Subject: Housing for our page teleprinter

Hello,

We fit page-printing teleprinters with keyboards in ships' radio rooms and signal vehicles. The keyboard and typing unit are ours. We need the housing: a cover, a base and the mains supply. We take 1,200 a year.

It stands on a table 480 mm wide and 720 mm deep, under a shelf. Closed, it may be 350 mm high. Nothing may rise above 520 mm while paper is loaded or a fuse changed. For service the table slides out. The cover must then come off without tools, and whatever holds it down must release with 20 N or less. The housing may weigh 16 kg without our units. It is bolted down from below by four 1/4-20 screws on 14 x 15 in centres.

Our 23 kg unit stands on rubber mounts with 1/4-20 screws, 356 x 300 mm apart; the front two share the table's front centres. The keys fill 235 x 100 mm. The typing unit is 340 mm wide. Its paper roll reaches 280 mm above the table, 210 mm behind the front mounts. The 216 mm page must be readable with everything shut, also in the dark.

The operator types from a draft, which should stand in front of him with a line marker that covers 42 mm (ten lines) and stays where it is put. We want a red end-of-line lamp and a bell.

Whatever is opened must stay open at 20° of roll and bear 30 N at its edge. People steady themselves on the closed cover: allow 150 N sideways. The rooms are dry, 0 to 50 °C. Keep dust out and noise in.

The supply is 115 V, 60 Hz, and our motor takes 65 W. Everything must be fused, fuses must be reachable with the cover on, and exposed metal must be earthed. Add a fused socket for a service lamp. The telegraph line arrives at the rear.

Your sheet-metal shop should build it with no more than four press-forming tools.

Regards

## Design

## What the table and the shelf decide

The housing needs a place for the mains gear, an opening for paper that stays under 520 mm, and a cover that lifts off whole.

| Choice | Sized at the limits | Result |
|---|---|---|
| Mains gear beside the cover | 432 + 121 = 553 mm wide | over 480 |
| Mains gear in a hollow base | 312 + 66 = 378 mm high | over 350 |
| **Mains gear in a box behind the cover** | 432 x 616 mm, 649 over lock tab and line gland | chosen |
| One lid, hinged at the back | 312 mm long on a hinge at 250 mm: 550 mm high even when leaned to 74° | over 520 |
| **Two lids** | the rear one reaches about 470 mm | chosen |
| Steel base, 3 mm | 6.2 kg, for about 17 kg in all | over 16 |
| **Aluminium base, 4.76 mm** | 432 x 610 x 4.76 mm at 2.68 g/cm³ = 3.4 kg, for about 14 kg in all | chosen |

The box lifts off four uprights 200 mm high. Its top then reaches 429 mm, so a fuse can be changed under the shelf with the cover on.

## The shell

The cover is low over the keys and humped over the paper roll. Each side is a shallow drawn tray whose 19 mm rim follows that outline. Front, back and lids lap on the rims. A brake cannot bend a flange round a curved edge, so the sides need press tools. So does the rear lid, whose middle is raised 3.4 mm. That makes three tools.

The keyboard opening is 260 x 110 mm. The window shows 272 mm of width, and two lamps behind the front face light the page. A bent strip on the rear lid hangs behind the window's edge and leads the paper out.

## Lids that stay open

The rear lid's centre of mass lies about 104 mm ahead of its hinge and 46 mm above it, so it balances at atan(104/46) = 66°. It opens to 74°. That margin is too small for 20° of roll, so two folding stays lock it. Their end pivots are 178 mm apart when open and 44 mm when shut. A single link would need a 134 mm slot; two 89 mm links fold instead. A finger on one link stops the knee 4° past straight.

30 N at the lid's edge gives 30 x 218 / 95 = 69 N if one stay takes it all. That is 69 / (3.8 x 1.9) = 10 MPa of direct stress beside a pivot hole.

The front lid folds forward by 196° and rests on the hinge rail, where its weight keeps it. Two sprung plungers hold it shut, each reaching 1.6 mm under a rim. The spring, 0.8 N/mm and squeezed 4.0 mm, gives 3.2 N.

## Taking the cover off without tools

Screws would need a tool, and catches along the sides would need room for hands. One lever through a slot in the nose works both sides instead. It swings 22° and moves two bolts by 2 x 28 x sin 11° = 10.7 mm. Locked, they lie 8.7 mm over the cover's keeper rails; open, they clear them by 2 mm.

The cover stands on four sponge pads. A 20° ramp under each bolt draws the rail down and squeezes the pads from 2 to 1.4 mm against rattling; their lasting set is to be tested. Two pointed pins catch the rails' holes from 4.6 mm aside.

A push of 150 N at the top lifts one rail with about 150 x 307 / 411 = 112 N; a push from behind loads both bolts, the rear one with 150 x 307 x 251 / (196² + 251²), or 114 N. If only the 32 mm of rail under the bolt carries 115 N, the stress is 115 x 19 / 12.3 = 178 MPa. The squeezed pads load the rail there too; their force must be measured and added. The rails are therefore S355.

## Threads in a thin base

A 1/4-20 thread cut in 4.76 mm of aluminium has under four turns. Six steel bushings, 15.5 mm long and tapped through, take the unit's mounts from above and the table's screws from below. Their 13 mm shoulders bear on the plate.

## The draft and its marker

The sheet stands in a tray on the upright face. A 268 mm spring-steel arm slides on a rod and travels 82 − 3 − 24 = 55 mm. A torsion spring presses a felt strip under the arm on the sheet. Its other leg drags on the rod's bracket: about 42 N mm / 5 mm = 8 N, or 1.3 N of drag at a friction of 0.15, against some 0.4 N of weight.

## Mains

The motor has a T 4 A fuse behind a filtered inlet, and the service socket has its own. The lamps draw about 88 mA, the margin lamp 3 mA and the bell 35 mA, so they share a T 160 mA fuse. A short behind the lamps' 100 ohm resistor draws only 115 / 100 = 1.15 A, which the 4 A fuse would never clear. The cover's wiring leaves through one four-way plug.

Latches and painted hinges can lose contact, so the rear box and each lid have an earth wire of their own, between tags on welded studs. Lifted 200 mm, clear of its uprights, the box has its tags √(40² + 53² + 228²) = 237 mm apart; its wire is about 550 mm long, so that it can also be laid aside. The lids' wires pass inside their hinges, with slack.

## Pieces and processes

| Pieces | Material | Process, and what it asks |
|---|---|---|
| Sides, rear lid | DC01, 1.21 mm, painted | laser blank, press, trim; wide radii, no undercut |
| Front, front lid, box, power panel, tray, shelf, lamp bracket | DC01, 1.21 mm, painted | laser, brake, weld; holes clear of bends |
| Back, keeper rails, lugs | S355, 1.9 and 1.52 mm, painted | laser, brake all but the flat back, weld; flat laps for the electrodes |
| Lock lever, bolts, stays, rod bracket | S355, 1.9 and 1.52 mm, zinc | laser; stay arms and rod bracket bent; bolts' ramps ground; 0.2 mm of play at pivots |
| Latch brackets, window clamps | DC01, 1.21 mm, zinc | laser; brackets bent, then drilled in line |
| Base | 5052-H32, 4.76 mm, painted | laser, ream and countersink in a jig |
| Bushings, pins, lock stud, guides, plungers, rod | 11SMnPb30, zinc | turned from bar |
| Pivot rivets | C10C, zinc | cold headed, upset at assembly |
| Line guide, springs | stainless 301; latch springs 304 | strip bent; wire bent or coiled |
| Paper strip | DC01, 1.21 mm, painted | laser, brake |
| Catch pads | 5052-H32, 3.42 mm | laser, tumble |
| Window | acrylic, 3 mm | laser; oversize holes for expansion |
| Knob | bakelite | moulded over its bolt; draft |

Hinges, draw latches, switches, lamps, fuses, connectors, bell and fasteners are bought.

## Order of assembly

1. Weld rails, lugs and shelf to the sides, the tray to the front, then the shell and its hinged lids. Mask threads and paint.
2. Fit pads, window, latches and stays. Press the rod down through slider and spring into its bracket, mount the copy holder, and wire the cover and its lids.
3. Press bushings, pins and dowels into the base. Fit the greased lock.
4. Screw the power trough to the base, wire it with its top plate stood on edge, close it, join the box's earth wire and latch the box on.
5. Lower the cover on its pins, lock it and plug it in.

## Check against the brief

| Target | Verdict |
|---|---|
| Table 480 x 720 mm | met: 432 x 649 mm without the cords and their plugs, 653 mm deep while the lock lever swings and 478 mm wide while the box's latches are opened |
| 350 mm closed, 520 mm open | met: 312 and about 470 mm |
| 16 kg | met: about 14 kg |
| Table and unit fixings | met: six 1/4-20 bushings, on 356 x 300 mm for the unit and 356 x 381 mm for the table |
| Keys, typing unit, roll | met: 260 x 110 mm opening, 360 mm between the folded stays, about 30 mm over the roll |
| Page readable, also in the dark | width met, 272 mm; light to be tested |
| Marker 42 mm, stays put | travel met, 55 mm; hold to be tested |
| End-of-line lamp, bell | both fitted; the bell's loudness under the shut box is to be tested |
| Cover off without tools, 20 N | no tools: met. Force to be tested: about 12 N estimated with grease, over 20 N if run dry, so the grease must be renewed at service |
| 150 N sideways | to be tested; 178 MPa in the rail, without the pads' force |
| Open at 20° of roll, 30 N | rear lid to be tested: the knees' lock must be tried. Front lid missed: only its weight keeps it folded, so 30 N upward lifts it. A catch must hold it there; where it can grip, clear of the draft, has to be worked out |
| 0 to 50 °C | window met: about 0.3 mm of growth at each end, 0.65 mm of room. The heat of 65 + 11 W in the shut cover has to be worked out |
| Dust, noise | to be tested once sealed: the 6 mm gap before the rear box and the slot in the nose are still open |
| Supply, fuses, socket, line | met: the motor runs at 65 / 115 = 0.57 A, or about 0.9 A if its power factor is only 0.6, on its 4 A fuse; fuses reached with the cover on, the socket with the rear box off |
| Earthing | to be tested: the rear box and both lids have earth wires of their own, the box's long enough to lift it off |
| Four press tools | met: three |

Weak spots:

- A hand leaning on the tip of the marker's arm would bend it, so it needs a guard.
- With the front lid open and the marker in its top 10 mm, the lifted arm meets the window.
- A dry lid latch may need 15 to 40 N for the pair. Its cone is only 0.5 mm deeper than its reach, so a rim that stands further in must be dressed.
- The receptacle's rear screw leaves little room for the hand.
- Nothing holds the slack of the rear box's earth wire. On the gong it would dull the bell, so it needs a clip; until then it must be laid clear as the box is lowered.
- The large panels' edges are dressed by hand.

The gravest, which bars release: the motor runs whenever the power switch is on, even while a hand loads paper. Opening a lid or unplugging the cover must stop it, which takes more ways than the four in the cover's plug and cord; nothing will print while paper is loaded.

The model that follows does not yet have the lid's catch, the motor's stop, the arm's guard, the wire's clip or the dust seals. We will not release it for production until all are in.

design.py (build123d, millimetres) builds the pieces and their assembly, and ends with product, the parts list, where each made piece names the folder of its shop programs. Its other words: bodies: what moves as one, the first standing still; joins: how the copies of a body hold; joints: a tree, each at 0 in the pose drawn; stops: copies that meet at the end of a range; loops: pins that close a linkage; followers: pushed along until they touch; springs: their two ends; cables: drawn only; order: each copy with the way it comes from, and how far; show: about six seconds of the product at work; along: threaded on before the wire is fixed; bends: pressed aside as the other moves; part_of: the larger machine; yearly: how many are made in a year; spec: the ratings, loads, sizes and flows of such a product; turn: leaves its place by turning; aside: pushed off its place meanwhile. Part 1 of 3:

FILE: design.py
import math

from build123d import *


# Stock
T = 1.21  # panels and brackets, 18 gauge
LUG_T = 1.52  # lugs, rails and the rod's bracket, 16 gauge
LINK_T = 1.9  # stays and lock, 14 gauge
BASE_T = 4.76
BREAK = 0.4  # chamfer on turned ends
M3_CLEAR, M4_CLEAR, RIVET_HOLE, CLINCH_M3, CLINCH_M4, CLINCH_STUD = 3.4, 4.5, 3.1, 4.2, 5.4, 3
WAVE_T, WAVE_GAP = 0.5, 0.7  # a wave washer, drawn flat, and the gap in which it presses

# Shell. The rims of the sides, from the nose over the top: length, heading, radius of the corner at the end
WIDTH, DEPTH, NOSE_Y = 432, 610, 2
OUTLINE = {"nose": (35.5, 103, 8), "apron": (146, 25.5, 12), "face": (136, 80.5, 8), "rail": (23, 32, 8),
           "slope": (99, 16, 12), "rise": (33, 54, 25), "shoulder": (20, 14, 80), "crown": (53, 0, 200),
           "brow": (56, -7, 170), "fall": (49.5, -19, 50), "tail": (41, -58, 8), "back": (244, -90, 0)}
RIM_W, RIM_R = 19, 6
SEAM = 0.5  # the cover stands on pads under its keeper rails, with its edges this clear of the base
PANEL_W = 416  # front, back and lids lap on the rims
BEAD_R, BEAD_DEEP = 6, 1.5
BEADS = [((204, 228), (448, 228)), ((188, 210), (173, 125))]
KEYS_W, KEYS_FROM, KEYS_TO = 260, 23, 133  # keyboard opening, along the apron
SLOT_W, SLOT_H = 152, 3.8
BACK_H, BACK_T = 42, 1.9  # 14 gauge, as it carries the rear lid's hinge
WALL_X = WIDTH / 2 - T

# Hinges and lids
HINGE_L, HINGE_W, HINGE_T, HINGE_PIN, KNUCKLES = 384, 38, 1, 2.5, 24
HINGE_GAP = 2.6  # from the corner under a hinge to the panels' edges
FRONT_OPEN, REAR_OPEN = 196, 74
FRONT_LID_L, FRONT_LIP = 96, 11
LIP_R = 2  # the lips' corners are rounded for the hand
OPENING_W, OPENING_FROM, OPENING_R = 272, 28, 10
WINDOW_W, WINDOW_FROM, WINDOW_TO, WINDOW_T = 320, 23, 102, 3
CLAMP_X, CLAMP_S, CLAMP_PITCH = 152, 62, 34
KICK_S, KICK_L, KICK_R, KICK_HEADING = 16.5, 7, 5, -12  # the rear lid's lips; those of the front lid swing past them
RAISE, RAISE_W, RAISE_RAMP = 3.4, 252, 12  # its raised middle
NOTCH_W, NOTCH_S = 306, 19
STRIP_W, STRIP_S, STRIP_PITCH, STRIP_EDGE = 250, 25, 110, 4
STRIP_KNEE, STRIP_LIP, STRIP_BEND = 10, 12, 30  # the lip hangs behind the window's edge, and leads the paper out over the lid

# Stays
PLAY = 0.1
PIVOT_D, PIVOT_TAIL, PIVOT_HEAD, PIVOT_HEAD_H, PIVOT_HEAD_R, PIVOT_SET, PIVOT_SET_H = 4, 3, 7.5, 1.4, 1, 4.6, 1.1
PIVOT_L = LINK_T + WAVE_GAP  # also the shoulder of a screw DIN 923 M3 x 2.5, which is made 0.1 over
STAY_X, STAY_W, STAY_STOP = 188.5, 8, 14
KNEE_ANGLE, KNEE_LOCK = 7, 4  # the knee stands this short of straight, and locks this far past it
LUG_W, LUG_FOOT = 16, 19
SIDE_LUG_S, SIDE_LUG_H, LID_LUG_S, LID_LUG_H = 32.5, 17, 24, 8

# Front lid latches. Nose and shank are greased at assembly
LATCH_X, LATCH_S, LATCH_W, LATCH_H = 167, 91, 25, 5.5
LATCH_RIVETS = [(LATCH_W / 2 + x, -9) for x in (-4.5, 4.5)]
PLUNGER_D, NOSE_D, NOSE_TIP, NOSE_ANGLE, PLUNGER_L, PLUNGER_GAP = 4, 10, 1, 65, 30, 2.4
LATCH_REACH = 1.6  # under the rim
NOSE_L = WIDTH / 2 - RIM_W + LATCH_REACH - LATCH_X - LATCH_W - PLUNGER_GAP
CLIP_D, CLIP_T = 3.2, 0.6  # E-clip DIN 6799
GROOVE_W = CLIP_T + 0.05
GROOVE_AT = PLUNGER_GAP + T + CLIP_T - GROOVE_W  # the clip stops the plunger
SPRING_D, SPRING_WIRE, SPRING_FREE = 5.8, 0.6, 26
SPRING_L = LATCH_W - T + PLUNGER_GAP - GROOVE_AT - GROOVE_W

# Copy holder and margin lamp, on the face
TRAY_W, TRAY_S, TRAY_H = 312, 6.5, 12
TRAY_DEEP, TRAY_BACK = 16, 9  # a low back leg leaves room for the brake's punch
TRAY_WELD_D, TRAY_WELD_S, TRAY_WELD_PITCH = 4.5, 5.7, 90  # holes in the face behind the tray, for its plug welds
ROD_X, ROD_OUT, ROD_D, ROD_END = 149, 9, 4.8, 1
ROD_FIT, ROD_SLIDE, ROD_CLEAR = 3.5, 4.9, 5.2  # the holes for the rod: under its knurl, in the slider, at its top
ROD_SEAT_D, ROD_SEAT_L = ROD_FIT + 0.04, ROD_END + LUG_T  # its knurled end is stepped down, to pass through the slider
ROD_BRACKET_S, ROD_BRACKET_L, ROD_BRACKET_W, ROD_STUDS = 20, 82, 13, (8, 74)
GUIDE_S, GUIDE_L, GUIDE_W, GUIDE_ROOT, GUIDE_GAP = 43, 268, 7, 13.5, 0.6  # the arm slopes down to the face from this gap at its root
GLIDE_L, GLIDE_W, GLIDE_T = 245, 6, 1  # a felt strip under the arm presses the copy, and keeps the steel off the paint
SLIDER_H, SLIDER_W, SLIDER_OUT, HEEL_OUT, HEEL_R = 24, 14, 26, 3.2, 1.5
COIL_WIRE, COIL_R, COIL_TURNS, COIL_PITCH, COIL_Y, COIL_WOUND = 0.8, 3.3, 9, 1.6, -10.3, 120  # torsion spring on the rod, wound up so many degrees when it is fitted
SKID_X, SKID_R, SKID_TOE, SKID_HEADING, HOOK_X, HOOK_OVER = 5, 1.6, 1.6, 210, 5.5, 2.5  # its legs: a skid on the bracket, and one in the slider's notch
KNOB_W, KNOB_L, KNOB_H, KNOB_HUB, KNOB_HUB_H, KNOB_SUNK, KNOB_BOLT = 18, 30, 8, 11, 3, 1, 16
MARGIN_X, MARGIN_S = -180, 43
LAMP_S, LAMP_SPAN, LAMP_OUT = 112, 100, 22  # copy lamps

# Switch shelf inside the left side
SHELF_Y, SHELF_Z, SHELF_L, SHELF_W, SHELF_X = 360, 235, 96, 23, 12.8
SWITCH_Y, RESISTOR_Y, RECEPTACLE_Y, RESISTOR_L = 17, 41, 74, 32
RECEPTACLE_CUT, RECEPTACLE_PITCH = (12, 18), 30
LOOM_Z, LOOM_S, LOOM_D = 183, 82, 6  # the sleeved wires' run along the left side and the face
P_CLIP_T, P_CLIP_STUD = 1.2, 10

# Base and cover lock
BUSHING_AT = [(x, y) for x in (-178, 178) for y in (130, 430, 511)]  # the corner ones on 14 x 15 in fixing centres; the keyboard stands on the front four, on rubber mounts of its own
BUSHING_FIT, BUSHING_THREAD = 10, 6.35  # knurled shank, tapped 1/4-20 UNC
BUSHING_STEPS = [(BUSHING_FIT + 0.04, 4.5), (13, 6), (18, 2), (10, 3)]
LOCK_Y, LOCK_ANGLE, LOCK_ARM, LEVER_L, LEVER_W = 225, 11, 28, 253, 28
BOLT_W, BOLT_TIP, STUD_X = 32, 199.5, 180  # the linkage between lever and rails
RAMP_L, RAMP_ANGLE = 4, 20  # under the bolts' tips, greased at assembly: they ride up on the rails and draw the cover down
SHIM_T, SINK_D = 1, 9
LEVER_WAVE_T, LEVER_WAVE_H = 0.8, 1.9  # the lever's wave washer, and its working height
STUD_D, STUD_L, STUD_HEAD, STUD_HEAD_H = 8, SHIM_T + LINK_T + LEVER_WAVE_H, 15, 2.5  # the head is knurled, to hold it against its screw
BOLT_Z, BOLT_PLAY = SHIM_T + LINK_T, 0.3
BOLT_GUIDE_STEPS = [(STUD_HEAD, BOLT_Z - BOLT_PLAY), (STUD_D, LINK_T + BOLT_PLAY), (STUD_HEAD, STUD_HEAD_H)]
THROW, BOLT_Y = LOCK_ARM * math.sin(math.radians(LOCK_ANGLE)), LOCK_ARM * math.cos(math.radians(LOCK_ANGLE))
STUD_AT = [(0, LOCK_Y), (STUD_X, LOCK_Y - BOLT_Y), (-STUD_X, LOCK_Y + BOLT_Y)]
KEEPER_Y, KEEPER_L, KEEPER_W, KEEPER_H = 250, 400, 24, 14  # ends
CUSHION, CUSHION_Y = (15, 60, 2), 125  # sponge pads under the rails, which the locked bolts squeeze by a third
PIN_IN, PIN_Y, PIN_H, PIN_CONE, PIN_TIP, PIN_PLAY = 13, 170, 7, 11, 2, 1.2  # two pointed pins lead the cover to its seat
PIN_AT = [(side * (WALL_X - PIN_IN), KEEPER_Y + side * PIN_Y) for side in (1, -1)]
DOWEL_D, DOWEL_FIT, STOP_Y = 5, 4.97, 22  # two dowels stop the lever
STOP_X = ((LOCK_Y - STOP_Y) * THROW + (LEVER_W + DOWEL_D) / 2 * LOCK_ARM) / BOLT_Y
DOWEL_AT = [(side * STOP_X, STOP_Y) for side in (1, -1)]

BOX_Y, BOX_W, BOX_D, BOX_H, BOX_FLANGE = 545.5, 400, 121, 224, 13
PORT_X, PORT_W, PORT_H, PORT_Z = -105, 150, 52, 30  # cable ports
HASP_Z, HASP_RIVETS, HASP_REACH, HASP_PIVOT, BAIL_PIVOT = 33, (-9, -22), 18, (0, 6.5), (-5, 4.6)
CATCH_RIVETS = [(25, y) for y in (-7, 7)]
PAD_T = 3.42  # brings the catch plate level with the latch
END_X, END_D, END_H = BOX_W / 2 - PAD_T, BOX_D - 4, 200
CHASSIS_L, CHASSIS_D, CHASSIS_H, CHASSIS_LIP = 388, END_D - 2 * T, 66, 16  # a trough with a screwed top plate
FLOOR_SCREWS = [(x, y) for x in (-150, 150) for y in (-30, 30)]
TOP_SCREWS = [(x, side * (CHASSIS_D / 2 - 10)) for x in (-140, 140) for side in (-1, 1)]
PANEL_SCREW_AT = [(x, BOX_Y + y) for x, y in FLOOR_SCREWS]
CORD_X, KEYBOARD_X, LINE_X, INLET_X, POWER_X = -152, -85, 55, 110, 160  # the first two in the front port, the others in the rear one
FUSE_AT, SOCKET_AT, BELL_AT, TOP_EARTH_AT = [(120, -25), (95, -25), (70, -25)], (160, -10), (-70, 0), (120, 15)  # on the top plate
FLOOR_EARTH_AT, BASE_EARTH_AT, LINE_Y, LINE_PITCH, LINE_FOOT = [(110, -15), (-120, 0)], (0, -20), 5, 34, 2.5  # on the floor
INLET_CUT, INLET_HOLLOW, INLET_DEEP, SOCKET_CUT, FLANGE_PITCH, FLANGE_T = (27.5, 20), (24.6, 16.6, 17), 40, (22, 22), 40, 3  # IEC C14 inlet and NEMA 5-15 socket
KEYBOARD_CUT, BELL_PITCH, ROUND_CUT = (28, 18), 80, 12.2
TAG_T, TAG_W, TAG_BEND, TAG_TAIL, TAG_ANGLE = 0.3, 3, 4.5, 7.5, 45  # an earth tag's bent tail lifts its wire clear of the sheet and its edges

LOW, HIGH = (Align.CENTER, Align.CENTER, Align.MIN), (Align.CENTER, Align.CENTER, Align.MAX)
FLIP, TURN = Rot(180, 0, 0), Rot(0, 0, 180)


def toward(heading):
    return Vector(1, 0).rotate(Axis.Z, heading)


CORNERS = [Vector(NOSE_Y, BASE_T)]
for length, heading, _ in OUTLINE.values():
    CORNERS.append(CORNERS[-1] + toward(heading) * length)
START = dict(zip(OUTLINE, CORNERS))
RADII = [radius for *_, radius in OUTLINE.values()]


def spot(stretch, s):
    """(y, z) on a stretch of the outline, s from its start, or from its end if negative."""
    length, heading, _ = OUTLINE[stretch]
    return START[stretch] + toward(heading) * (s % length)


def on(stretch, x=0, s=0, out=0):
    """A frame on the outline: y runs along it, z points out of the cover."""
    return Location((0, START[stretch].X, START[stretch].Y), (OUTLINE[stretch][1], 0, 0)) * Pos(x, s, out)


def beside(corners, gap):
    """The corners of a parallel line to the left, and the hand of each turn: 1 left, -1 right."""
    corners = [Vector(c) for c in corners]
    left = [(b - a).normalized().rotate(Axis.Z, 90) for a, b in zip(corners, corners[1:])]
    moved = [c + (a + b) * (gap / (1 + a.dot(b))) for c, a, b in zip(corners, left[:1] + left, left + left[-1:])]
    return moved, [1 if a.cross(b).Z > 0 else -1 for a, b in zip(left, left[1:])]


def band(corners, t=T, radii=None, inside=1):
    """Section of a bent sheet that lies left of the line; without radii, the bends have so many thicknesses inside."""
    far, hands = beside(corners, t)
    radii = radii or [(inside + (hand > 0)) * t for hand in hands]
    with BuildSketch() as section:
        with BuildLine():
            FilletPolyline(*corners, radius=radii)
            FilletPolyline(*far, radius=[r - hand * t for r, hand in zip(radii, hands)])
            Line(corners[0], far[0])
            Line(corners[-1], far[-1])
        make_face()
    return section.sketch


def channel(width, leg, t=T):
    """Section of a U, its back on the x axis and its legs up."""
    return band([(-width / 2, leg), (-width / 2, 0), (width / 2, 0), (width / 2, leg)], t)


def corners_of(sheet):
    """The edges that run through a sheet's thickness."""
    return sheet.edges().filter_by(lambda edge: abs(edge.length - T) < 0.01)


def stepped(steps, z=0, bore=0):
    """A round piece of (diameter, length) steps from z upward."""
    with BuildPart() as piece:
        for d, length in steps:
            with Locations((0, 0, z)):
                Cylinder(d / 2, length, align=LOW)
            z += length
        if bore:
            Hole(bore / 2)
    return piece.part


# ---------------------------------------------------------------- shell

def side_form(inset, depth):
    """The body of the right side, inset from its outer skin, and running on below the base."""
    line, hands = beside([CORNERS[0] - toward(OUTLINE["nose"][1]) * 20, *CORNERS[1:-1], CORNERS[-1] - Vector(0, 20)], -inset)
    with BuildPart() as form:
        with BuildSketch(Plane.YZ.offset(-inset)):
            with BuildLine():
                FilletPolyline(*line, radius=[r + hand * inset for r, hand in zip(RADII, hands)])
                Line(line[-1], line[0])
            make_face()
        extrude(amount=depth - inset, dir=(-1, 0, 0))
        fillet(form.edges().group_by(Axis.X)[-1].sort_by(Axis.Z)[1:], RIM_R - inset)
        for start, end in BEADS:
            a, b = Vector(BEAD_R - BEAD_DEEP, *start), Vector(BEAD_R - BEAD_DEEP, *end)
            with BuildSketch(Plane((a + b) / 2, x_dir=b - a, z_dir=(b - a).cross(Vector(1, 0, 0)))):
                SlotCenterToCenter((b - a).length, 2 * (BEAD_R + inset))
                split(bisect_by=Plane.ZX)
            revolve(axis=Axis(a, b - a), mode=Mode.SUBTRACT)
    return form.part


def make_side_right():
    with BuildPart() as side:
        add(side_form(0, RIM_W))
        add(side_form(T, RIM_W + 1), mode=Mode.SUBTRACT)
        split(bisect_by=Plane.XY.offset(BASE_T + SEAM))
    return side.part


def make_side_left():
    return mirror(make_side_right(), Plane.YZ)


def make_front():
    with BuildPart() as front:
        with BuildSketch(Plane.YZ):
            add(band([spot("nose", SEAM), *CORNERS[1:4], spot("rail", -HINGE_GAP)], radii=RADII[:3]))
        extrude(amount=PANEL_W / 2, both=True)
        with BuildSketch(on("apron", 0, (KEYS_FROM + KEYS_TO) / 2)):
            RectangleRounded(KEYS_W, KEYS_TO - KEYS_FROM, 1.5)
        with BuildSketch(on("nose")):
            RectangleRounded(SLOT_W, 2 * SLOT_H, 1)
        with BuildSketch(on("face")):
            with Locations((MARGIN_X, MARGIN_S)):
                Circle(16.2 / 2)
            with Locations(*[(ROD_X, ROD_BRACKET_S + s) for s in ROD_STUDS]):
                Circle(M3_CLEAR / 2)
            with Locations((0, TRAY_S + TRAY_WELD_S)), GridLocations(TRAY_WELD_PITCH, 0, 4, 1):
                Circle(TRAY_WELD_D / 2)
        extrude(amount=2 * T, both=True, mode=Mode.SUBTRACT)
    return front.part


def make_back():
    with BuildPart() as back:
        with BuildSketch():
            RectangleRounded(PANEL_W, BACK_H - HINGE_GAP, 1, align=(Align.CENTER, Align.MIN))
        extrude(amount=BACK_T)
    return back.part


def make_keeper_rail():
    with BuildPart() as rail:
        with BuildSketch(Plane.XZ):
            add(band([(-KEEPER_W, 0), (0, 0), (0, KEEPER_H)], LUG_T))
        extrude(amount=KEEPER_L / 2, both=True)
        with Locations((-PIN_IN, PIN_Y, LUG_T)):
            Hole((BUSHING_FIT + PIN_PLAY) / 2)
    return rail.part


# ---------------------------------------------------------------- rear lid and stays

LID_LINE = [spot("rise", KICK_S) - toward(KICK_HEADING) * KICK_L, spot("rise", KICK_S), *CORNERS[6:11], spot("tail", -HINGE_GAP)]
LID_RADII = [KICK_R, *RADII[5:10]]


def lid_form(section, line, width):
    """The section of a line drawn across the rear lid: level at the ends, up the ramps and over the raised middle.
    The middle runs out in the rise and the tail, which stay flat for paper strip and hinge."""
    fore, aft = (toward(OUTLINE[flat][1]) * (RAISE / toward(OUTLINE[flat][1]).Y) for flat in ("rise", "tail"))
    level, high = section(line), section([*line[:2], *(p + fore for p in line[2:4]), *(p + aft for p in line[4:7]), line[7]])
    with BuildPart() as form:
        for x, cut in ((0, high), (RAISE_W / 2, high), (RAISE_W / 2 + RAISE_RAMP, level), (width / 2, level)):
            with BuildSketch(Plane.YZ.offset(x)):
                add(cut)
        loft(ruled=True)
        mirror(about=Plane.YZ)
    return form.part


def make_rear_lid():
    with BuildPart() as lid:
        add(lid_form(lambda line: band(line, radii=LID_RADII), LID_LINE, PANEL_W))
        with Locations(on("rise", 0, NOTCH_S).position):
            Box(NOTCH_W, NOTCH_S, NOTCH_S, align=(Align.CENTER, Align.MAX, Align.CENTER), mode=Mode.SUBTRACT)
        with BuildSketch(on("rise")):
            with Locations((0, STRIP_S)), GridLocations(STRIP_PITCH, 0, 3, 1):
                Circle(CLINCH_STUD / 2)
        extrude(amount=2 * KICK_L, both=True, mode=Mode.SUBTRACT)
        fillet(corners_of(lid).group_by(Axis.Y)[0], LIP_R)
    return lid.part


def make_paper_strip():
    knee = Vector(-STRIP_KNEE, -T)
    with BuildPart() as strip:
        with BuildSketch(Plane.YZ):
            add(band([knee - toward(STRIP_BEND) * STRIP_LIP, knee, (STRIP_EDGE, -T)]))
        extrude(amount=STRIP_W / 2, both=True)
        with GridLocations(STRIP_PITCH, 0, 3, 1):
            Hole(M3_CLEAR / 2, 2 * T)
    return strip.part


def lug(height):
    """An angle with its foot under z = 0 and a round ear that hangs down to the pivot."""
    with BuildPart() as piece:
        with BuildSketch(Plane.XZ):
            add(band([(LUG_FOOT, 0), (0, 0), (0, -height - 6)], LUG_T))
        extrude(amount=LUG_W / 2, both=True)
        fillet(piece.edges().filter_by(Axis.X).group_by(Axis.Z)[0], 6)
        with Locations(Location((0, 0, -height), (0, 90, 0))):
            Hole(RIVET_HOLE / 2, 2 * LUG_T)
    return piece.part


def make_side_lug():
    return lug(SIDE_LUG_H)


def make_lid_lug():
    return lug(LID_LUG_H)


def pin_over(stretch):
    """The axis of the hinge at the start of a stretch."""
    k = list(OUTLINE).index(stretch)
    pin = beside(CORNERS[k - 1:k + 2], HINGE_PIN / 2)[0][1]
    return Vector(0, pin.X, pin.Y)


FRONT_PIN, REAR_PIN = pin_over("slope"), pin_over("back")
FRONT_LID = Pos(FRONT_PIN) * Rot(FRONT_OPEN, 0, 0) * Pos(-FRONT_PIN) * on("slope")
REAR_LID = Pos(REAR_PIN) * Rot(-REAR_OPEN, 0, 0) * Pos(-REAR_PIN)
STAY_FOOT = on("crown", 0, SIDE_LUG_S, -T - SIDE_LUG_H).position
STAY_HEAD = (REAR_LID * on("brow", 0, LID_LUG_S, -LID_LUG_H)).position
STAY_L = (STAY_HEAD - STAY_FOOT).length / 2 / math.cos(math.radians(KNEE_ANGLE / 2))
STAY_KNEE = STAY_FOOT + (STAY_HEAD - STAY_FOOT).normalized().rotate(Axis.X, -KNEE_ANGLE / 2) * STAY_L


def make_stay_link():
    with BuildPart() as link:
        with BuildSketch():
            SlotCenterPoint((STAY_L / 2, 0), (0, 0), STAY_W)
            with Locations((0, 0), (STAY_L, 0)):
                Circle(PIVOT_D / 2 + PLAY, mode=Mode.SUBTRACT)
        extrude(amount=LINK_T / 2, both=True)
    return link.part

def make_stay_arm_right():
    lock, end = math.radians(KNEE_LOCK), STAY_L + STAY_STOP
    edge = -STAY_STOP * math.tan(lock) - STAY_W / 2 / math.cos(lock)  # where the link's edge lies when it is locked
    with BuildPart() as arm:
        with BuildSketch():
            SlotCenterPoint((STAY_L / 2, 0), (0, 0), STAY_W)
            Polygon((STAY_L - 8, -STAY_W / 2), (STAY_L + 4, edge - 5), (end - 4, edge - 5), (end - 4, edge), (STAY_L + 2, 3), align=None)
            Circle(PIVOT_D / 2 + PLAY, mode=Mode.SUBTRACT)
            with Locations((STAY_L, 0)):
                Circle(RIVET_HOLE / 2, mode=Mode.SUBTRACT)
        extrude(amount=LINK_T / 2, both=True)
        with BuildSketch(Plane.XZ.offset(-edge)):  # stop finger
            add(band([(end - 4, -LINK_T / 2), (end, -LINK_T / 2), (end, -7.5)], LINK_T))
        extrude(amount=5, dir=(0, -1, 0))
    return arm.part


def make_stay_arm_left():
    return mirror(make_stay_arm_right(), Plane.XY)


def pivot(tail):
    """A shoulder rivet with the given tail; its shoulder seats on z = 0."""
    with BuildPart() as rivet:
        add(stepped([*tail, (PIVOT_D, PIVOT_L), (PIVOT_HEAD, PIVOT_HEAD_H)], -sum(length for _, length in tail)))
        fillet(rivet.edges().group_by(Axis.Z)[-1], PIVOT_HEAD_R)
    return rivet.part


def make_pivot_rivet():
    return pivot([(PIVOT_SET, PIVOT_SET_H), (PIVOT_TAIL, LINK_T)])


# ---------------------------------------------------------------- front lid

CLAMP_SCREWS = [(x, CLAMP_S + s) for x in (CLAMP_X, -CLAMP_X) for s in (-CLAMP_PITCH / 2, CLAMP_PITCH / 2)]


def make_front_lid():
    lip = toward(OUTLINE["rise"][1] - OUTLINE["slope"][1]) * FRONT_LIP
    with BuildPart() as lid:
        with BuildSketch(Plane.YZ):
            add(band([(HINGE_GAP, 0), (FRONT_LID_L, 0), Vector(FRONT_LID_L, 0) + lip]))
        extrude(amount=PANEL_W / 2, both=True)
        with BuildSketch():
            with Locations((0, OPENING_FROM + FRONT_LID_L / 2)):
                RectangleRounded(OPENING_W, FRONT_LID_L, OPENING_R)
            with Locations(*CLAMP_SCREWS):
                Circle(CLINCH_M3 / 2)
            with Locations(*[(side * (LATCH_X + x), LATCH_S + s) for side in (1, -1) for x, s in LATCH_RIVETS]):
                Circle(RIVET_HOLE / 2)
        extrude(amount=FRONT_LIP, both=True, mode=Mode.SUBTRACT)
        fillet(corners_of(lid).group_by(Axis.Y)[-1], LIP_R)
    return lid.part


def make_window():
    with BuildPart() as window:
        with BuildSketch():
            with Locations((0, (WINDOW_FROM + WINDOW_TO) / 2)):
                RectangleRounded(WINDOW_W, WINDOW_TO - WINDOW_FROM, 2)
            with Locations(*CLAMP_SCREWS):
                Circle(5.5 / 2, mode=Mode.SUBTRACT)  # room to expand
        extrude(amount=WINDOW_T)
    return window.part


def make_window_clamp():
    with BuildPart() as clamp:
        with BuildSketch() as plan:
            Polygon((-15, -32), (8, -21), (8, 21), (-15, 32), align=None)
            fillet(plan.vertices(), 1.5)
            with GridLocations(0, CLAMP_PITCH, 1, 2):
                Circle(M3_CLEAR / 2, mode=Mode.SUBTRACT)
        extrude(amount=T)
    return clamp.part


def make_latch_bracket():
    with BuildPart() as bracket:
        with BuildSketch(Plane.XZ):
            with Locations((LATCH_W / 2, 0)):
                add(channel(LATCH_W, 2 * LATCH_H))
        extrude(amount=20, both=True)
        with BuildSketch(Plane.YZ) as ear:
            Polygon((-14, 0), (5, 0), (5, LATCH_H + 4.5), (-4, LATCH_H + 4.5), (-14, 5.5), align=None)
            fillet(ear.vertices().group_by(Axis.Y)[-1], 4)
            with Locations((0, LATCH_H)):
                Circle(PLUNGER_D / 2 + PLAY, mode=Mode.SUBTRACT)
        extrude(amount=LATCH_W, mode=Mode.INTERSECT)
        with Locations(*LATCH_RIVETS):
            Hole(RIVET_HOLE / 2, 2 * T)
    return bracket.part


NOSE_CONE = (NOSE_D - NOSE_TIP) / 2 / math.tan(math.radians(NOSE_ANGLE))


def make_latch_plunger():
    with BuildPart() as plunger:
        add(stepped([(PLUNGER_D, PLUNGER_L - GROOVE_AT - GROOVE_W), (CLIP_D, GROOVE_W), (PLUNGER_D, GROOVE_AT), (NOSE_D, NOSE_L - NOSE_CONE)], -PLUNGER_L))
        with Locations((0, 0, NOSE_L)):
            Cone(NOSE_D / 2, NOSE_TIP / 2, NOSE_CONE, align=HIGH)
        chamfer(plunger.edges().group_by(Axis.Z)[0], BREAK)
    return plunger.part


def make_latch_spring():
    return stepped([(SPRING_D, SPRING_L)], bore=SPRING_D - 2 * SPRING_WIRE)


# ---------------------------------------------------------------- copy holder

def make_copy_tray():
    with BuildPart() as tray:
        with BuildSketch(Plane.YZ):
            add(band([(0, TRAY_H), (0, 0), (TRAY_DEEP, 0), (TRAY_DEEP, TRAY_BACK)]))
        extrude(amount=TRAY_W / 2, both=True)
        fillet(tray.edges().filter_by(Axis.Y).group_by(Axis.Z)[-1], LIP_R)
    return tray.part


def make_rod_bracket():
    with BuildPart() as bracket:
        with BuildSketch(Plane.YZ):
            with Locations((ROD_BRACKET_L / 2, 0)):
                add(channel(ROD_BRACKET_L, ROD_OUT + 5, LUG_T))
        extrude(amount=ROD_BRACKET_W / 2, both=True)
        fillet(bracket.edges().filter_by(Axis.Y).group_by(Axis.Z)[-1], 3)
        for s, d in ((0, ROD_FIT), (ROD_BRACKET_L, ROD_CLEAR)):
            with Locations(Location((0, s, ROD_OUT), (90, 0, 0))):
                Hole(d / 2, 2 * LUG_T)
        with Locations(*[(0, s) for s in ROD_STUDS]):
            Hole(CLINCH_STUD / 2)
    return bracket.part


def make_guide_rod():
    with BuildPart() as rod:
        add(stepped([(ROD_SEAT_D, ROD_SEAT_L), (ROD_D, ROD_BRACKET_L + 2 * ROD_END - ROD_SEAT_L)], -ROD_END))
        chamfer([rims.sort_by(SortBy.RADIUS)[-1] for rims in rod.edges().filter_by(GeomType.CIRCLE).group_by(Axis.Z)], BREAK)
    return rod.part


def tangent(a, radius_a, b, radius_b):
    """Heading and length of a wire that leaves a circle round a, turning right, and meets one round b."""
    span = Vector(b) - Vector(a)
    return math.degrees(math.atan2(span.Y, span.X) + math.asin((radius_b - radius_a) / span.length)), math.sqrt(span.length**2 - (radius_b - radius_a) ** 2)


SKID, COIL = Vector(SKID_X, LUG_T + COIL_WIRE / 2 + SKID_R), Vector(0, ROD_OUT)
LOW_HEADING, LOW_LEG = tangent(SKID, SKID_R, COIL, COIL_R)
HIGH_HEADING, HIGH_LEG = tangent(COIL, COIL_R, (HOOK_X, SLIDER_OUT), -COIL_WIRE / 2)
COIL_ANGLE = 360 * COIL_TURNS + LOW_HEADING - HIGH_HEADING
COIL_L = COIL_PITCH * COIL_ANGLE / 360
TOE = SKID + toward(SKID_HEADING + 90) * SKID_R - toward(SKID_HEADING) * SKID_TOE
HEEL = Vector(SLIDER_W / 2 - HEEL_R, ROD_OUT - HEEL_OUT - HEEL_R)
GUIDE_LIFT = math.degrees(math.asin((ROD_OUT - LUG_T - HEEL_R) / HEEL.length) - math.atan2(HEEL.Y, HEEL.X))  # the slider's heels meet the bracket


def make_line_guide():
    """Of spring strip, so that the long arm gives and comes back."""
    top = SLIDER_OUT + T
    with BuildPart() as guide:
        with BuildSketch(Plane.YZ):
            add(band([(SLIDER_H / 2, HEEL_OUT), (SLIDER_H / 2, top), (-SLIDER_H / 2, top), (-SLIDER_H / 2, HEEL_OUT)], inside=4))  # wide bends
        extrude(amount=SLIDER_W / 2, both=True)
        fillet(guide.edges().filter_by(Axis.Y).group_by(Axis.Z)[0], HEEL_R)
        with BuildSketch(Plane.XZ):
            add(band([(-GUIDE_L, GLIDE_T), (-GUIDE_ROOT, GLIDE_T + GUIDE_GAP), (-GUIDE_ROOT, SLIDER_OUT), (-SLIDER_W / 2, SLIDER_OUT)], inside=4))
        extrude(amount=GUIDE_W / 2, both=True)
        fillet(corners_of(guide).group_by(Axis.X)[0], LIP_R)
        with Locations(Location((0, 0, ROD_OUT), (90, 0, 0))):
            Hole(ROD_SLIDE / 2, SLIDER_H)
        Hole(M4_CLEAR / 2, 2 * top)
        with Locations((HOOK_X, COIL_Y + COIL_L, SLIDER_OUT)):
            Box(SLIDER_W, 1.5 * COIL_WIRE, T, align=(Align.MIN, Align.CENTER, Align.MIN), mode=Mode.SUBTRACT)
    return guide.part


def make_guide_spring():
    """Presses the line guide on the copy; the drag of its skid keeps the guide at its line."""
    low, high = (toward(heading + 90) for heading in (LOW_HEADING, HIGH_HEADING))
    skid_start, coil_end, ring = TOE + toward(SKID_HEADING) * SKID_TOE, COIL + high * COIL_R - Vector(0, 0, COIL_L), 1.05 * COIL_WIRE
    with BuildPart() as spring:
        with Locations(COIL):
            add(stepped([(2 * COIL_R + ring, COIL_L + ring)], -COIL_L - ring / 2, 2 * COIL_R - ring))  # the coils
        with BuildLine() as skid:
            Line(TOE, skid_start)
            TangentArc(skid_start, SKID + low * SKID_R, tangent=toward(SKID_HEADING))
            Line(SKID + low * SKID_R, COIL + low * COIL_R)
        with BuildLine() as hook:
            Line(coil_end, coil_end + toward(HIGH_HEADING) * (HIGH_LEG + HOOK_OVER))
        for leg in (skid.line, hook.line):
            with BuildSketch(Plane(leg @ 0, z_dir=leg % 0)):
                Circle(COIL_WIRE / 2)
            sweep(path=leg)
    return spring.part


def knob_form():
    with BuildPart() as form:
        with BuildSketch(Plane.XY.offset(-KNOB_SUNK)):
            RectangleRounded(KNOB_W, KNOB_L, 8)
        extrude(amount=KNOB_H, taper=2)
        fillet(form.edges().group_by(Axis.Z)[-1], 4)
        with Locations((0, 0, -KNOB_SUNK)):
            Cone(KNOB_HUB / 2 - 0.2, KNOB_HUB / 2, KNOB_HUB_H, align=HIGH)
    return form.part


def make_knob():
    with BuildPart() as knob:
        add(knob_form())
        add(make_knob_bolt(), mode=Mode.SUBTRACT)
    return knob.part


def make_lamp_bracket():
    with BuildPart() as bracket:
        with BuildSketch(Plane.XZ):
            add(channel(LAMP_SPAN, LAMP_OUT + 13))
        extrude(amount=13, both=True)
        fillet(bracket.edges().filter_by(Axis.X).group_by(Axis.Z)[-1], 6)
        with Locations(Location((0, 0, LAMP_OUT), (0, 90, 0))):
            Hole(16.2 / 2)
    return bracket.part


def make_switch_shelf():
    with BuildPart() as shelf:
        with BuildSketch(Plane.XZ):
            add(band([(0, 15), (0, 0), (SHELF_W, 0)]))
        extrude(amount=SHELF_L, dir=(0, 1, 0))
        fillet(shelf.edges().filter_by(Axis.Z).group_by(Axis.X)[-1], 3)
        with BuildSketch():
            with Locations((SHELF_X, SWITCH_Y)):
                Circle(ROUND_CUT / 2)
            with Locations((SHELF_X, RECEPTACLE_Y)):
                Rectangle(*RECEPTACLE_CUT)
                with GridLocations(0, RECEPTACLE_PITCH, 1, 2):
                    Circle(M3_CLEAR / 2)
            with Locations((SHELF_X, RESISTOR_Y)):
                Circle(M4_CLEAR / 2)
        extrude(amount=T, mode=Mode.SUBTRACT)
    return shelf.part


# ---------------------------------------------------------------- base and lock

def make_base_plate():
    with BuildPart() as base:
        with BuildSketch():
            RectangleRounded(WIDTH, DEPTH, 3, align=(Align.CENTER, Align.MIN))
            with Locations((0, LOCK_Y)), GridLocations(0, 2 * LOCK_ARM, 1, 2):
                SlotCenterToCenter(2 * THROW, 8, mode=Mode.SUBTRACT)  # room for the lever's rivets
        extrude(amount=BASE_T)
        with Locations(*BUSHING_AT, *PIN_AT):
            Hole(BUSHING_FIT / 2)
        with Locations(*DOWEL_AT):
            Hole(DOWEL_FIT / 2)
        with Locations(*[Pos(at) * FLIP for at in STUD_AT + PANEL_SCREW_AT]):
            CounterSinkHole(M4_CLEAR / 2, SINK_D / 2, counter_sink_angle=90)
    return base.part


def make_mounting_bushing():
    with BuildPart() as bushing:
        add(stepped(BUSHING_STEPS, -BUSHING_STEPS[0][1], BUSHING_THREAD))
        chamfer(bushing.edges().group_by(Axis.Z)[0].sort_by(SortBy.RADIUS)[-1], BREAK)
    return bushing.part


def make_lock_stud():
    with BuildPart() as stud:
        add(stepped([(STUD_D, STUD_L), (STUD_HEAD, STUD_HEAD_H)], bore=4))
        chamfer(stud.edges().group_by(Axis.Z)[-1].sort_by(SortBy.RADIUS)[-1], BREAK)
    return stud.part


def make_bolt_guide():
    with BuildPart() as guide:
        add(stepped(BOLT_GUIDE_STEPS, bore=4))
        chamfer(guide.edges().group_by(Axis.Z)[0].sort_by(SortBy.RADIUS)[-1], BREAK)
    return guide.part


def make_locating_pin():
    d, seat = BUSHING_STEPS[0]
    with BuildPart() as pin:
        add(stepped([(d, seat + PIN_H)], -seat))
        with Locations((0, 0, PIN_H)):
            Cone(d / 2, PIN_TIP / 2, PIN_CONE, align=LOW)
        chamfer(pin.edges().group_by(Axis.Z)[0], BREAK)
    return pin.part


def make_lock_lever():
    with BuildPart() as lever:
        with BuildSketch():
            with Locations((0, -LEVER_L)):
                RectangleRounded(LEVER_W, LEVER_L + LOCK_ARM + 12, 11, align=(Align.CENTER, Align.MIN))
            Circle(STUD_D / 2 + PLAY, mode=Mode.SUBTRACT)
            with GridLocations(0, 2 * LOCK_ARM, 1, 2):
                Circle(RIVET_HOLE / 2, mode=Mode.SUBTRACT)
        extrude(amount=LINK_T)
    return lever.part


BOLT_L, RAMP_H = BOLT_TIP - THROW, RAMP_L * math.tan(math.radians(RAMP_ANGLE))


def bolt_blank():
    """Its forked end runs in the groove of the guide."""
    with BuildPart() as blank:
        with BuildSketch():
            with Locations((-10, 0)):
                RectangleRounded(BOLT_L + 10, BOLT_W, 2, align=(Align.MIN, Align.CENTER))
            Circle(PIVOT_D / 2 + PLAY, mode=Mode.SUBTRACT)
            SlotCenterPoint((BOLT_L, 0), (STUD_X - THROW - 0.5, 0), STUD_D + BOLT_PLAY, mode=Mode.SUBTRACT)
        extrude(amount=LINK_T)
    return blank.part


def make_lock_bolt():
    with BuildPart() as bolt:
        add(bolt_blank())
        with BuildSketch(Plane.XZ):
            Polygon((BOLT_L - RAMP_L, 0), (BOLT_L, 0), (BOLT_L, RAMP_H), align=None)
        extrude(amount=BOLT_W, both=True, mode=Mode.SUBTRACT)
    return bolt.part


# ---------------------------------------------------------------- rear box and power panel

def make_box_shell():
    with BuildPart() as shell:
        with BuildSketch(Plane.XZ):
            with Locations(Location((0, BOX_H), 180)):
                add(channel(BOX_W, BOX_H))
        extrude(amount=BOX_D / 2, both=True)
        with BuildSketch(Plane.YZ):
            RectangleRounded(28, 2 * (HASP_Z - HASP_REACH + 4.5), 2)  # clears the catch
            with Locations(*[(0, HASP_Z - x) for x in HASP_RIVETS]):
                Circle(RIVET_HOLE / 2)
        extrude(amount=BOX_W, both=True, mode=Mode.SUBTRACT)
    return shell.part


def make_box_wall():
    wide, high, relief = BOX_W - 2 * T, BOX_H - T, 3
    with BuildPart() as wall:
        with BuildSketch():
            add(channel(wide, BOX_FLANGE))
        extrude(amount=high - relief)
        with BuildSketch(Plane.YZ):
            add(band([(BOX_FLANGE, high), (0, high), (0, high - 2 * relief)]))
        extrude(amount=wide / 2 - relief, both=True)
        with BuildSketch(Plane.XZ):
            with Locations((PORT_X, 0)):
                RectangleRounded(PORT_W, 2 * PORT_H, 6)
        extrude(amount=T, both=True, mode=Mode.SUBTRACT)
    return wall.part


def make_panel_end():
    with BuildPart() as end:
        with BuildSketch():
            add(channel(END_D, BOX_FLANGE + 1), rotation=90)
        extrude(amount=END_H)
        with BuildSketch(Plane.YZ):  # leaves two tapered uprights, which guide the box
            Polygon((-40, CHASSIS_H), (40, CHASSIS_H), (50, END_H), (-50, END_H), align=None)
            with Locations(*[(y, HASP_Z - x) for x, y in CATCH_RIVETS]):
                Circle(RIVET_HOLE / 2)
        extrude(amount=T, both=True, mode=Mode.SUBTRACT)
        fillet(corners_of(end).group_by(Axis.Z)[-1], LIP_R)
    return end.part


def make_catch_pad():
    with BuildPart() as pad:
        with BuildSketch():
            with Locations((CATCH_RIVETS[0][0] - 1.5, 0)):
                RectangleRounded(15, 26, 2)
            with Locations(*CATCH_RIVETS):
                Circle((RIVET_HOLE + PLAY) / 2, mode=Mode.SUBTRACT)
        extrude(amount=PAD_T)
    return pad.part


CORD_GLAND, KEYBOARD_SOCKET = (Location((x, -CHASSIS_D / 2, PORT_Z), (90, 0, 0)) for x in (CORD_X, KEYBOARD_X))
LINE_GLAND, INLET, POWER = (Location((x, CHASSIS_D / 2, PORT_Z), (-90, 0, 0)) for x in (LINE_X, INLET_X, POWER_X))
SOCKET, BELL = Location((*SOCKET_AT, CHASSIS_H), 90), Pos(*BELL_AT, CHASSIS_H)
LINE_STUDS = [(LINE_X + side * LINE_PITCH / 2, LINE_Y) for side in (1, -1)]


def flange_cut(cut, pitch=FLANGE_PITCH):
    """The cut-out and screw holes of an inlet, socket or bell."""
    with BuildSketch() as holes:
        RectangleRounded(*cut, 2)
        with GridLocations(pitch, 0, 2, 1):
            Circle(M3_CLEAR / 2)
    return holes.sketch

def make_panel_chassis():
    half, high = CHASSIS_D / 2, CHASSIS_H - T
    with BuildPart() as chassis:
        with BuildSketch(Plane.YZ):
            add(band([(CHASSIS_LIP - half, high), (-half, high), (-half, 0), (half, 0), (half, high), (half - CHASSIS_LIP, high)]))
        extrude(amount=CHASSIS_L / 2, both=True)
        with BuildSketch():
            for places, d in ((FLOOR_SCREWS, CLINCH_M4), (LINE_STUDS, CLINCH_STUD), ([(x, y - BOX_Y) for x, y in BUSHING_AT if y > BOX_Y - half], 20), ([BASE_EARTH_AT], 32)):
                with Locations(*places):
                    Circle(d / 2)
        with BuildSketch(*[Pos(*at, high) for at in TOP_SCREWS]):
            Circle(CLINCH_M3 / 2)
        with BuildSketch(CORD_GLAND, LINE_GLAND, POWER):
            Circle(ROUND_CUT / 2)
        with BuildSketch(INLET):
            add(flange_cut(INLET_CUT))
        with BuildSketch(KEYBOARD_SOCKET):
            add(flange_cut(KEYBOARD_CUT))
        extrude(amount=T, both=True, mode=Mode.SUBTRACT)
    return chassis.part


def make_panel_top():
    with BuildPart() as top:
        with BuildSketch(Plane.XY.offset(CHASSIS_H)):
            RectangleRounded(CHASSIS_L, CHASSIS_D - 1, LIP_R)
            with Locations(*TOP_SCREWS):
                Circle(M3_CLEAR / 2, mode=Mode.SUBTRACT)
            with Locations(*FUSE_AT):
                Circle(ROUND_CUT / 2, mode=Mode.SUBTRACT)
            with Locations(SOCKET_AT):
                add(flange_cut(SOCKET_CUT), rotation=90, mode=Mode.SUBTRACT)
            with Locations(BELL_AT):
                add(flange_cut(SOCKET_CUT, BELL_PITCH), mode=Mode.SUBTRACT)
        extrude(amount=-T)
    return top.part


# ---------------------------------------------------------------- bought parts

def make_hinge_leaf(side):
    """One leaf of an undrilled continuous hinge along x; the leaf at -y holds the pin."""
    r, pitch = HINGE_PIN / 2 + HINGE_T, HINGE_L / KNUCKLES
    with BuildPart() as leaf:
        with Locations((0, side * HINGE_W / 4, -r)):
            Box(HINGE_L, HINGE_W / 2, HINGE_T, align=LOW)
        Cylinder(r, HINGE_L, rotation=(0, 90, 0))
        with Locations((side * pitch / 2, 0, 0)), GridLocations(2 * pitch, 0, KNUCKLES // 2, 1):
            Box(pitch + 0.2, 2 * r + 0.6, 3 * r, mode=Mode.SUBTRACT)
        Cylinder(HINGE_PIN / 2 + 0.03 * (side > 0), HINGE_L, rotation=(0, 90, 0), mode=Mode.SUBTRACT if side > 0 else Mode.ADD)
    return leaf.part


def make_nut(d, flats, height):
    with BuildPart() as nut:
        with BuildSketch():
            RegularPolygon(flats / 2, 6, major_radius=False, rotation=30)
            Circle(d / 2, mode=Mode.SUBTRACT)
        extrude(amount=height)
    return nut.part


def make_pan_screw(length, d=3, head=5.6, height=2.4):
    with BuildPart() as screw:
        add(stepped([(d, length), (head, height)], -length))
        fillet(screw.edges().group_by(Axis.Z)[-1], height / 2)
        with Locations((0, 0, height)), PolarLocations(0, 2, angular_range=180):
            Box(3, 0.7, 2.6, mode=Mode.SUBTRACT)
    return screw.part


def make_pivot_screw():
    """Slotted shoulder screw DIN 923 M3; its shoulder seats on z = 0."""
    with BuildPart() as screw:
        add(stepped([(3, 4.5), (PIVOT_D, PIVOT_L), (7, 1.8)], -4.5))
        fillet(screw.edges().group_by(Axis.Z)[-1], 0.6)
        with Locations((0, 0, PIVOT_L + 1.8)):
            Box(8, 0.8, 0.9, align=HIGH, mode=Mode.SUBTRACT)
    return screw.part


def make_wave_washer():
    """DIN 137 B for M8, at its working height."""
    wave = (LEVER_WAVE_H - LEVER_WAVE_T) / 2
    rims = [Edge.make_spline([toward(a) * (d / 2) + Vector(0, 0, wave * (1 + toward(3 * a).X)) for a in range(0, 360, 10)], periodic=True) for d in (8.4, 15)]
    with BuildPart() as washer:
        extrude(Face.make_surface_from_curves(*rims), amount=LEVER_WAVE_T, dir=(0, 0, 1))
    return washer.part


def make_lock_nut(d, flats, height):
    with BuildPart() as nut:
        add(make_nut(d, flats, 0.8 * d))
        add(stepped([(flats - 0.4, height)], bore=d))
    return nut.part


def make_sunk_screw(d, key):
    with BuildPart() as screw:
        Cylinder(d / 2, 10, align=HIGH)
        Cone(d / 2, 1.12 * d, 0.62 * d, align=HIGH)
        with BuildSketch():
            RegularPolygon(key / 2, 6, major_radius=False)
        extrude(amount=-1.5, mode=Mode.SUBTRACT)
    return screw.part


def make_knob_bolt():
    with BuildPart() as bolt:
        with BuildSketch():
            RegularPolygon(7 / 2, 6, major_radius=False, rotation=30)
        extrude(amount=2.8)
        Cylinder(2, KNOB_BOLT, align=HIGH)
    return bolt.part


def make_rivet(grip):
    with BuildPart() as rivet:
        add(stepped([(5.2, 1.8), (3, grip), (5.2, 1.8)], -grip - 1.8))
        fillet(rivet.edges().group_by(Axis.Z)[0] + rivet.edges().group_by(Axis.Z)[-1], 1.75)
    return rivet.part


def make_e_clip():
    with BuildPart() as clip:
        add(stepped([(7, CLIP_T)], bore=CLIP_D))
        with Locations((0, 3.5, 0)):
            Box(2.7, 7, 2, mode=Mode.SUBTRACT)
    return clip.part


def make_solder_tag():
    with BuildPart() as tag:
        with BuildSketch(Plane.XZ):
            add(band([(0, 0), (TAG_BEND, 0), Vector(TAG_BEND, 0) + toward(TAG_ANGLE) * TAG_TAIL], TAG_T))
        extrude(amount=TAG_W / 2, both=True)
        Cylinder(5.5 / 2, TAG_T, align=LOW)
        Hole(3.2 / 2)
    return tag.part


def make_tags(places, length=7):
    """The terminals of an electric part, hanging from its underside."""
    with BuildPart() as tags:
        with Locations(*places):
            Box(0.8, 3.5, length, align=HIGH)
    return tags.part


def make_sleeve():
    with BuildPart() as sleeve:
        Box(1.8, 4.5, 10, align=HIGH)
        add(make_tags([(0, 0)], 10), mode=Mode.SUBTRACT)
    return sleeve.part


def make_cable_clip():
    """A P-clip, drawn shut; the loom runs along y, beside the stud at the origin."""
    r = LOOM_D / 2 + P_CLIP_T
    with BuildPart() as clip:
        with BuildSketch():
            Circle(5)
            Rectangle(P_CLIP_STUD, 10, align=(Align.MIN, Align.CENTER))
            Circle(4.8 / 2, mode=Mode.SUBTRACT)
        extrude(amount=2 * P_CLIP_T)
        with Locations(Location((P_CLIP_STUD, 0, r), (90, 0, 0))):
            Cylinder(r, 10)
            Hole(LOOM_D / 2)
    return clip.part


def make_barrel(d, length, head, height, bore=0):
    """A lamp or holder for one hole: a domed head on the panel, a threaded barrel behind."""
    with BuildPart() as barrel:
        add(stepped([(d, length), (head, height)], -length))
        fillet(barrel.edges().group_by(Axis.Z)[-1], 0.6 * min(height, 4))
        if bore:
            with Locations((0, 0, height)):
                Hole(bore / 2, 14)
    return barrel.part


def make_bulb():
    with BuildPart() as bulb:
        add(stepped([(12, 15), (19, 29)], -14))  # the cap lies wholly inside the holder, on its centre contact; only the glass stands out
        fillet(bulb.edges().group_by(Axis.Z)[-1], 9)
    return bulb.part


TOGGLE_PIVOT, TOGGLE_TILT = 4, 13


def make_switch_case():
    with BuildPart() as case:
        Box(17.5, 29, 20, align=HIGH)
        Cylinder(6, 6, align=LOW)
        with Locations((0, 0, TOGGLE_PIVOT - 3.2)):
            Cylinder(3.05, 6, align=LOW, mode=Mode.SUBTRACT)
    return case.part


def make_switch_lever():
    with BuildPart() as lever:
        with Locations(Location((0, 0, TOGGLE_PIVOT), (-TOGGLE_TILT, 0, 0))):
            Sphere(3)
            Cone(1.5, 2.4, 10, align=LOW)
        fillet(lever.edges().filter_by(GeomType.CIRCLE).sort_by(Axis.Z)[-1], 1.8)
    return lever.part


def make_flanged(cut, pitch, depth, hollows):
    """A connector that is screwed over its cut-out, with hollows (place, length, width, depth) in its face."""
    with BuildPart() as body:
        with BuildSketch():
            RectangleRounded(pitch + 10, cut[1] + 4, 3)
        extrude(amount=FLANGE_T)
        with Locations((0, 0, FLANGE_T)), GridLocations(pitch, 0, 2, 1):
            CounterSinkHole(M3_CLEAR / 2, 6.72 / 2, counter_sink_angle=90)
        with BuildSketch():
            RectangleRounded(cut[0] - 0.4, cut[1] - 0.4, 2.3)
        extrude(amount=-depth)
        for place, *size in hollows:
            with Locations(Pos(0, 0, FLANGE_T) * place):
                Box(*size, align=HIGH, mode=Mode.SUBTRACT)
    return body.part


# Contacts, as seen on each connector's face. The flat blades' earth is turned, so that their plugs fit one way only
BLADES = [Pos(-4.5, -3), Pos(-4.5, 3), Pos(4.5, -3), Location((4.5, 3), 90)]  # lamps' live, neutral, margin lamp, earth
WAYS = [Location((x, y), 90 * (x > 9 and y > 0)) for x in (-9.6, -3.2, 3.2, 9.6) for y in (-4, 4)]  # margin lamp, neutral, lamps' live, motor's live, bell, line -, line +, earth
PINS = [Pos(7, 2), Pos(-7, 2), Pos(0, -2)]  # IEC 60320 C14: live, neutral, earth
SLOTS = [(Pos(6.35, 5), 2, 7), (Pos(-6.35, 5), 2, 8.5), (Pos(0, 5 - 11.9), 5.2, 5.2)]  # NEMA 5-15R: live, neutral, earth
PLUG_CORD = Location((22, 0, 12), (0, 90, 0))
LINE_POLES = [Pos(x, 0, 8) for x in (-5.5, 5.5)]
RESISTOR_TAGS = [Location((0, 4.5, z), (90, 0, 0)) for z in (-7, 7 - RESISTOR_L)]


def make_cover_plug():
    with BuildPart() as plug:
        Box(24, 18, 20, align=LOW)
        fillet(plug.edges().filter_by(Axis.Z), 2)
        with Locations(PLUG_CORD):
            Cylinder(4.5, 10, align=HIGH)
        with Locations(*BLADES):
            Box(0.8, 3.5, 12, align=LOW, mode=Mode.SUBTRACT)
    return plug.part


def make_gong():
    """It stands on the bell's moulded base, whose magnet hangs in the cut-out and strikes it with a plunger."""
    with BuildPart() as bell:
        with Locations((0, 0, 10)):
            Cylinder(32, 20, align=LOW)
        fillet(bell.edges().group_by(Axis.Z)[-1], 16)
        offset(amount=-1.5, openings=bell.faces().sort_by(Axis.Z)[0])
        add(stepped([(8, 38), (12, 2)], -8))
    return bell.part


def make_line_strip():
    with BuildPart() as strip:
        with BuildSketch():
            RectangleRounded(LINE_PITCH + 10, 14, 3)
            with GridLocations(LINE_PITCH, 0, 2, 1):
                Circle(M3_CLEAR / 2, mode=Mode.SUBTRACT)
        extrude(amount=LINE_FOOT)
        Box(23, 14, 13, align=LOW)
        with Locations(*LINE_POLES):
            Box(9, 14, 5, align=LOW, mode=Mode.SUBTRACT)
        add(make_line_terminals(), mode=Mode.SUBTRACT)
    return strip.part


def make_line_terminals():
    with BuildPart() as terminals:
        with Locations(*LINE_POLES):
            Box(8, 12, 1, align=LOW)
            add(stepped([(7, 1.5), (3.5, 5), (7, 2.2)], -5.5))
    return terminals.part


def make_resistor():
    with BuildPart() as resistor:
        add(stepped([(9, RESISTOR_L)], -RESISTOR_L, M4_CLEAR))
        with Locations(*RESISTOR_TAGS):
            add(make_tags([(0, 0, 1)], 8))
    return resistor.part


def make_hasp_base():
    with BuildPart() as base:
        with BuildSketch(Plane.XZ):
            SlotCenterPoint(HASP_PIVOT, (0, 6), 6.4)
            Rectangle(6.4, HASP_PIVOT[1], align=(Align.CENTER, Align.MIN))
        extrude(amount=5.3, both=True)
        with Locations((0, 0, 1)):
            Box(8, 8.6, 10, align=LOW, mode=Mode.SUBTRACT)
        with BuildSketch():
            with Locations((-13, 0)):
                RectangleRounded(31, 10.6, 2.5)
            with Locations(*[(x, 0) for x in HASP_RIVETS]):
                Circle(RIVET_HOLE / 2, mode=Mode.SUBTRACT)
        extrude(amount=1)
        with BuildSketch(Plane.XZ):
            with Locations(HASP_PIVOT):
                Circle(1.25)
        extrude(amount=7, both=True)
    return base.part


def make_hasp_lever():
    with BuildPart() as lever:
        with BuildSketch(Plane.XZ) as flank:
            Polygon((4.5, 2), (4.5, 11.5), (-22, 11.5), (-22, 9), (-7, 2), align=None)
            fillet(flank.vertices().group_by(Axis.X)[-1], 4.4)
            with Locations(HASP_PIVOT):
                Circle(1.3, mode=Mode.SUBTRACT)
            with Locations(BAIL_PIVOT):
                Circle(1.05, mode=Mode.SUBTRACT)
        extrude(amount=6.5, both=True)
        with Locations((0, 0, 10.5), (25, 0, 15)):
            Box(50, 11, 20, align=HIGH, mode=Mode.SUBTRACT)
        with BuildSketch(Plane.XZ):  # finger tab
            add(band([(-32, 13), (-24, 10.5), (-21, 10.5)], 1))
        extrude(amount=6.5, both=True)
        with BuildSketch():
            RectangleRounded(64, 13, 5)
        extrude(amount=20, mode=Mode.INTERSECT)
    return lever.part


def make_hasp_bail():
    x, z = BAIL_PIVOT
    with BuildPart() as bail:
        with BuildLine(Plane.XY.offset(z)):
            path = FilletPolyline((x, -10.5), (HASP_REACH, -10.5), (HASP_REACH, 10.5), (x, 10.5), radius=1.5, close=True)
        with BuildSketch(Plane(path @ 0, z_dir=path % 0)):
            Circle(1)
        sweep(path=path)
        with Locations(*[Location((6, y, z), (0, 90, 0)) for y in (-10.5, 10.5)]):  # the two springs
            Cylinder(2.2, 14)
            with Locations(*[(0, 0, 2 * k) for k in range(-3, 4)]):
                Cylinder(3, 1.3)
    return bail.part
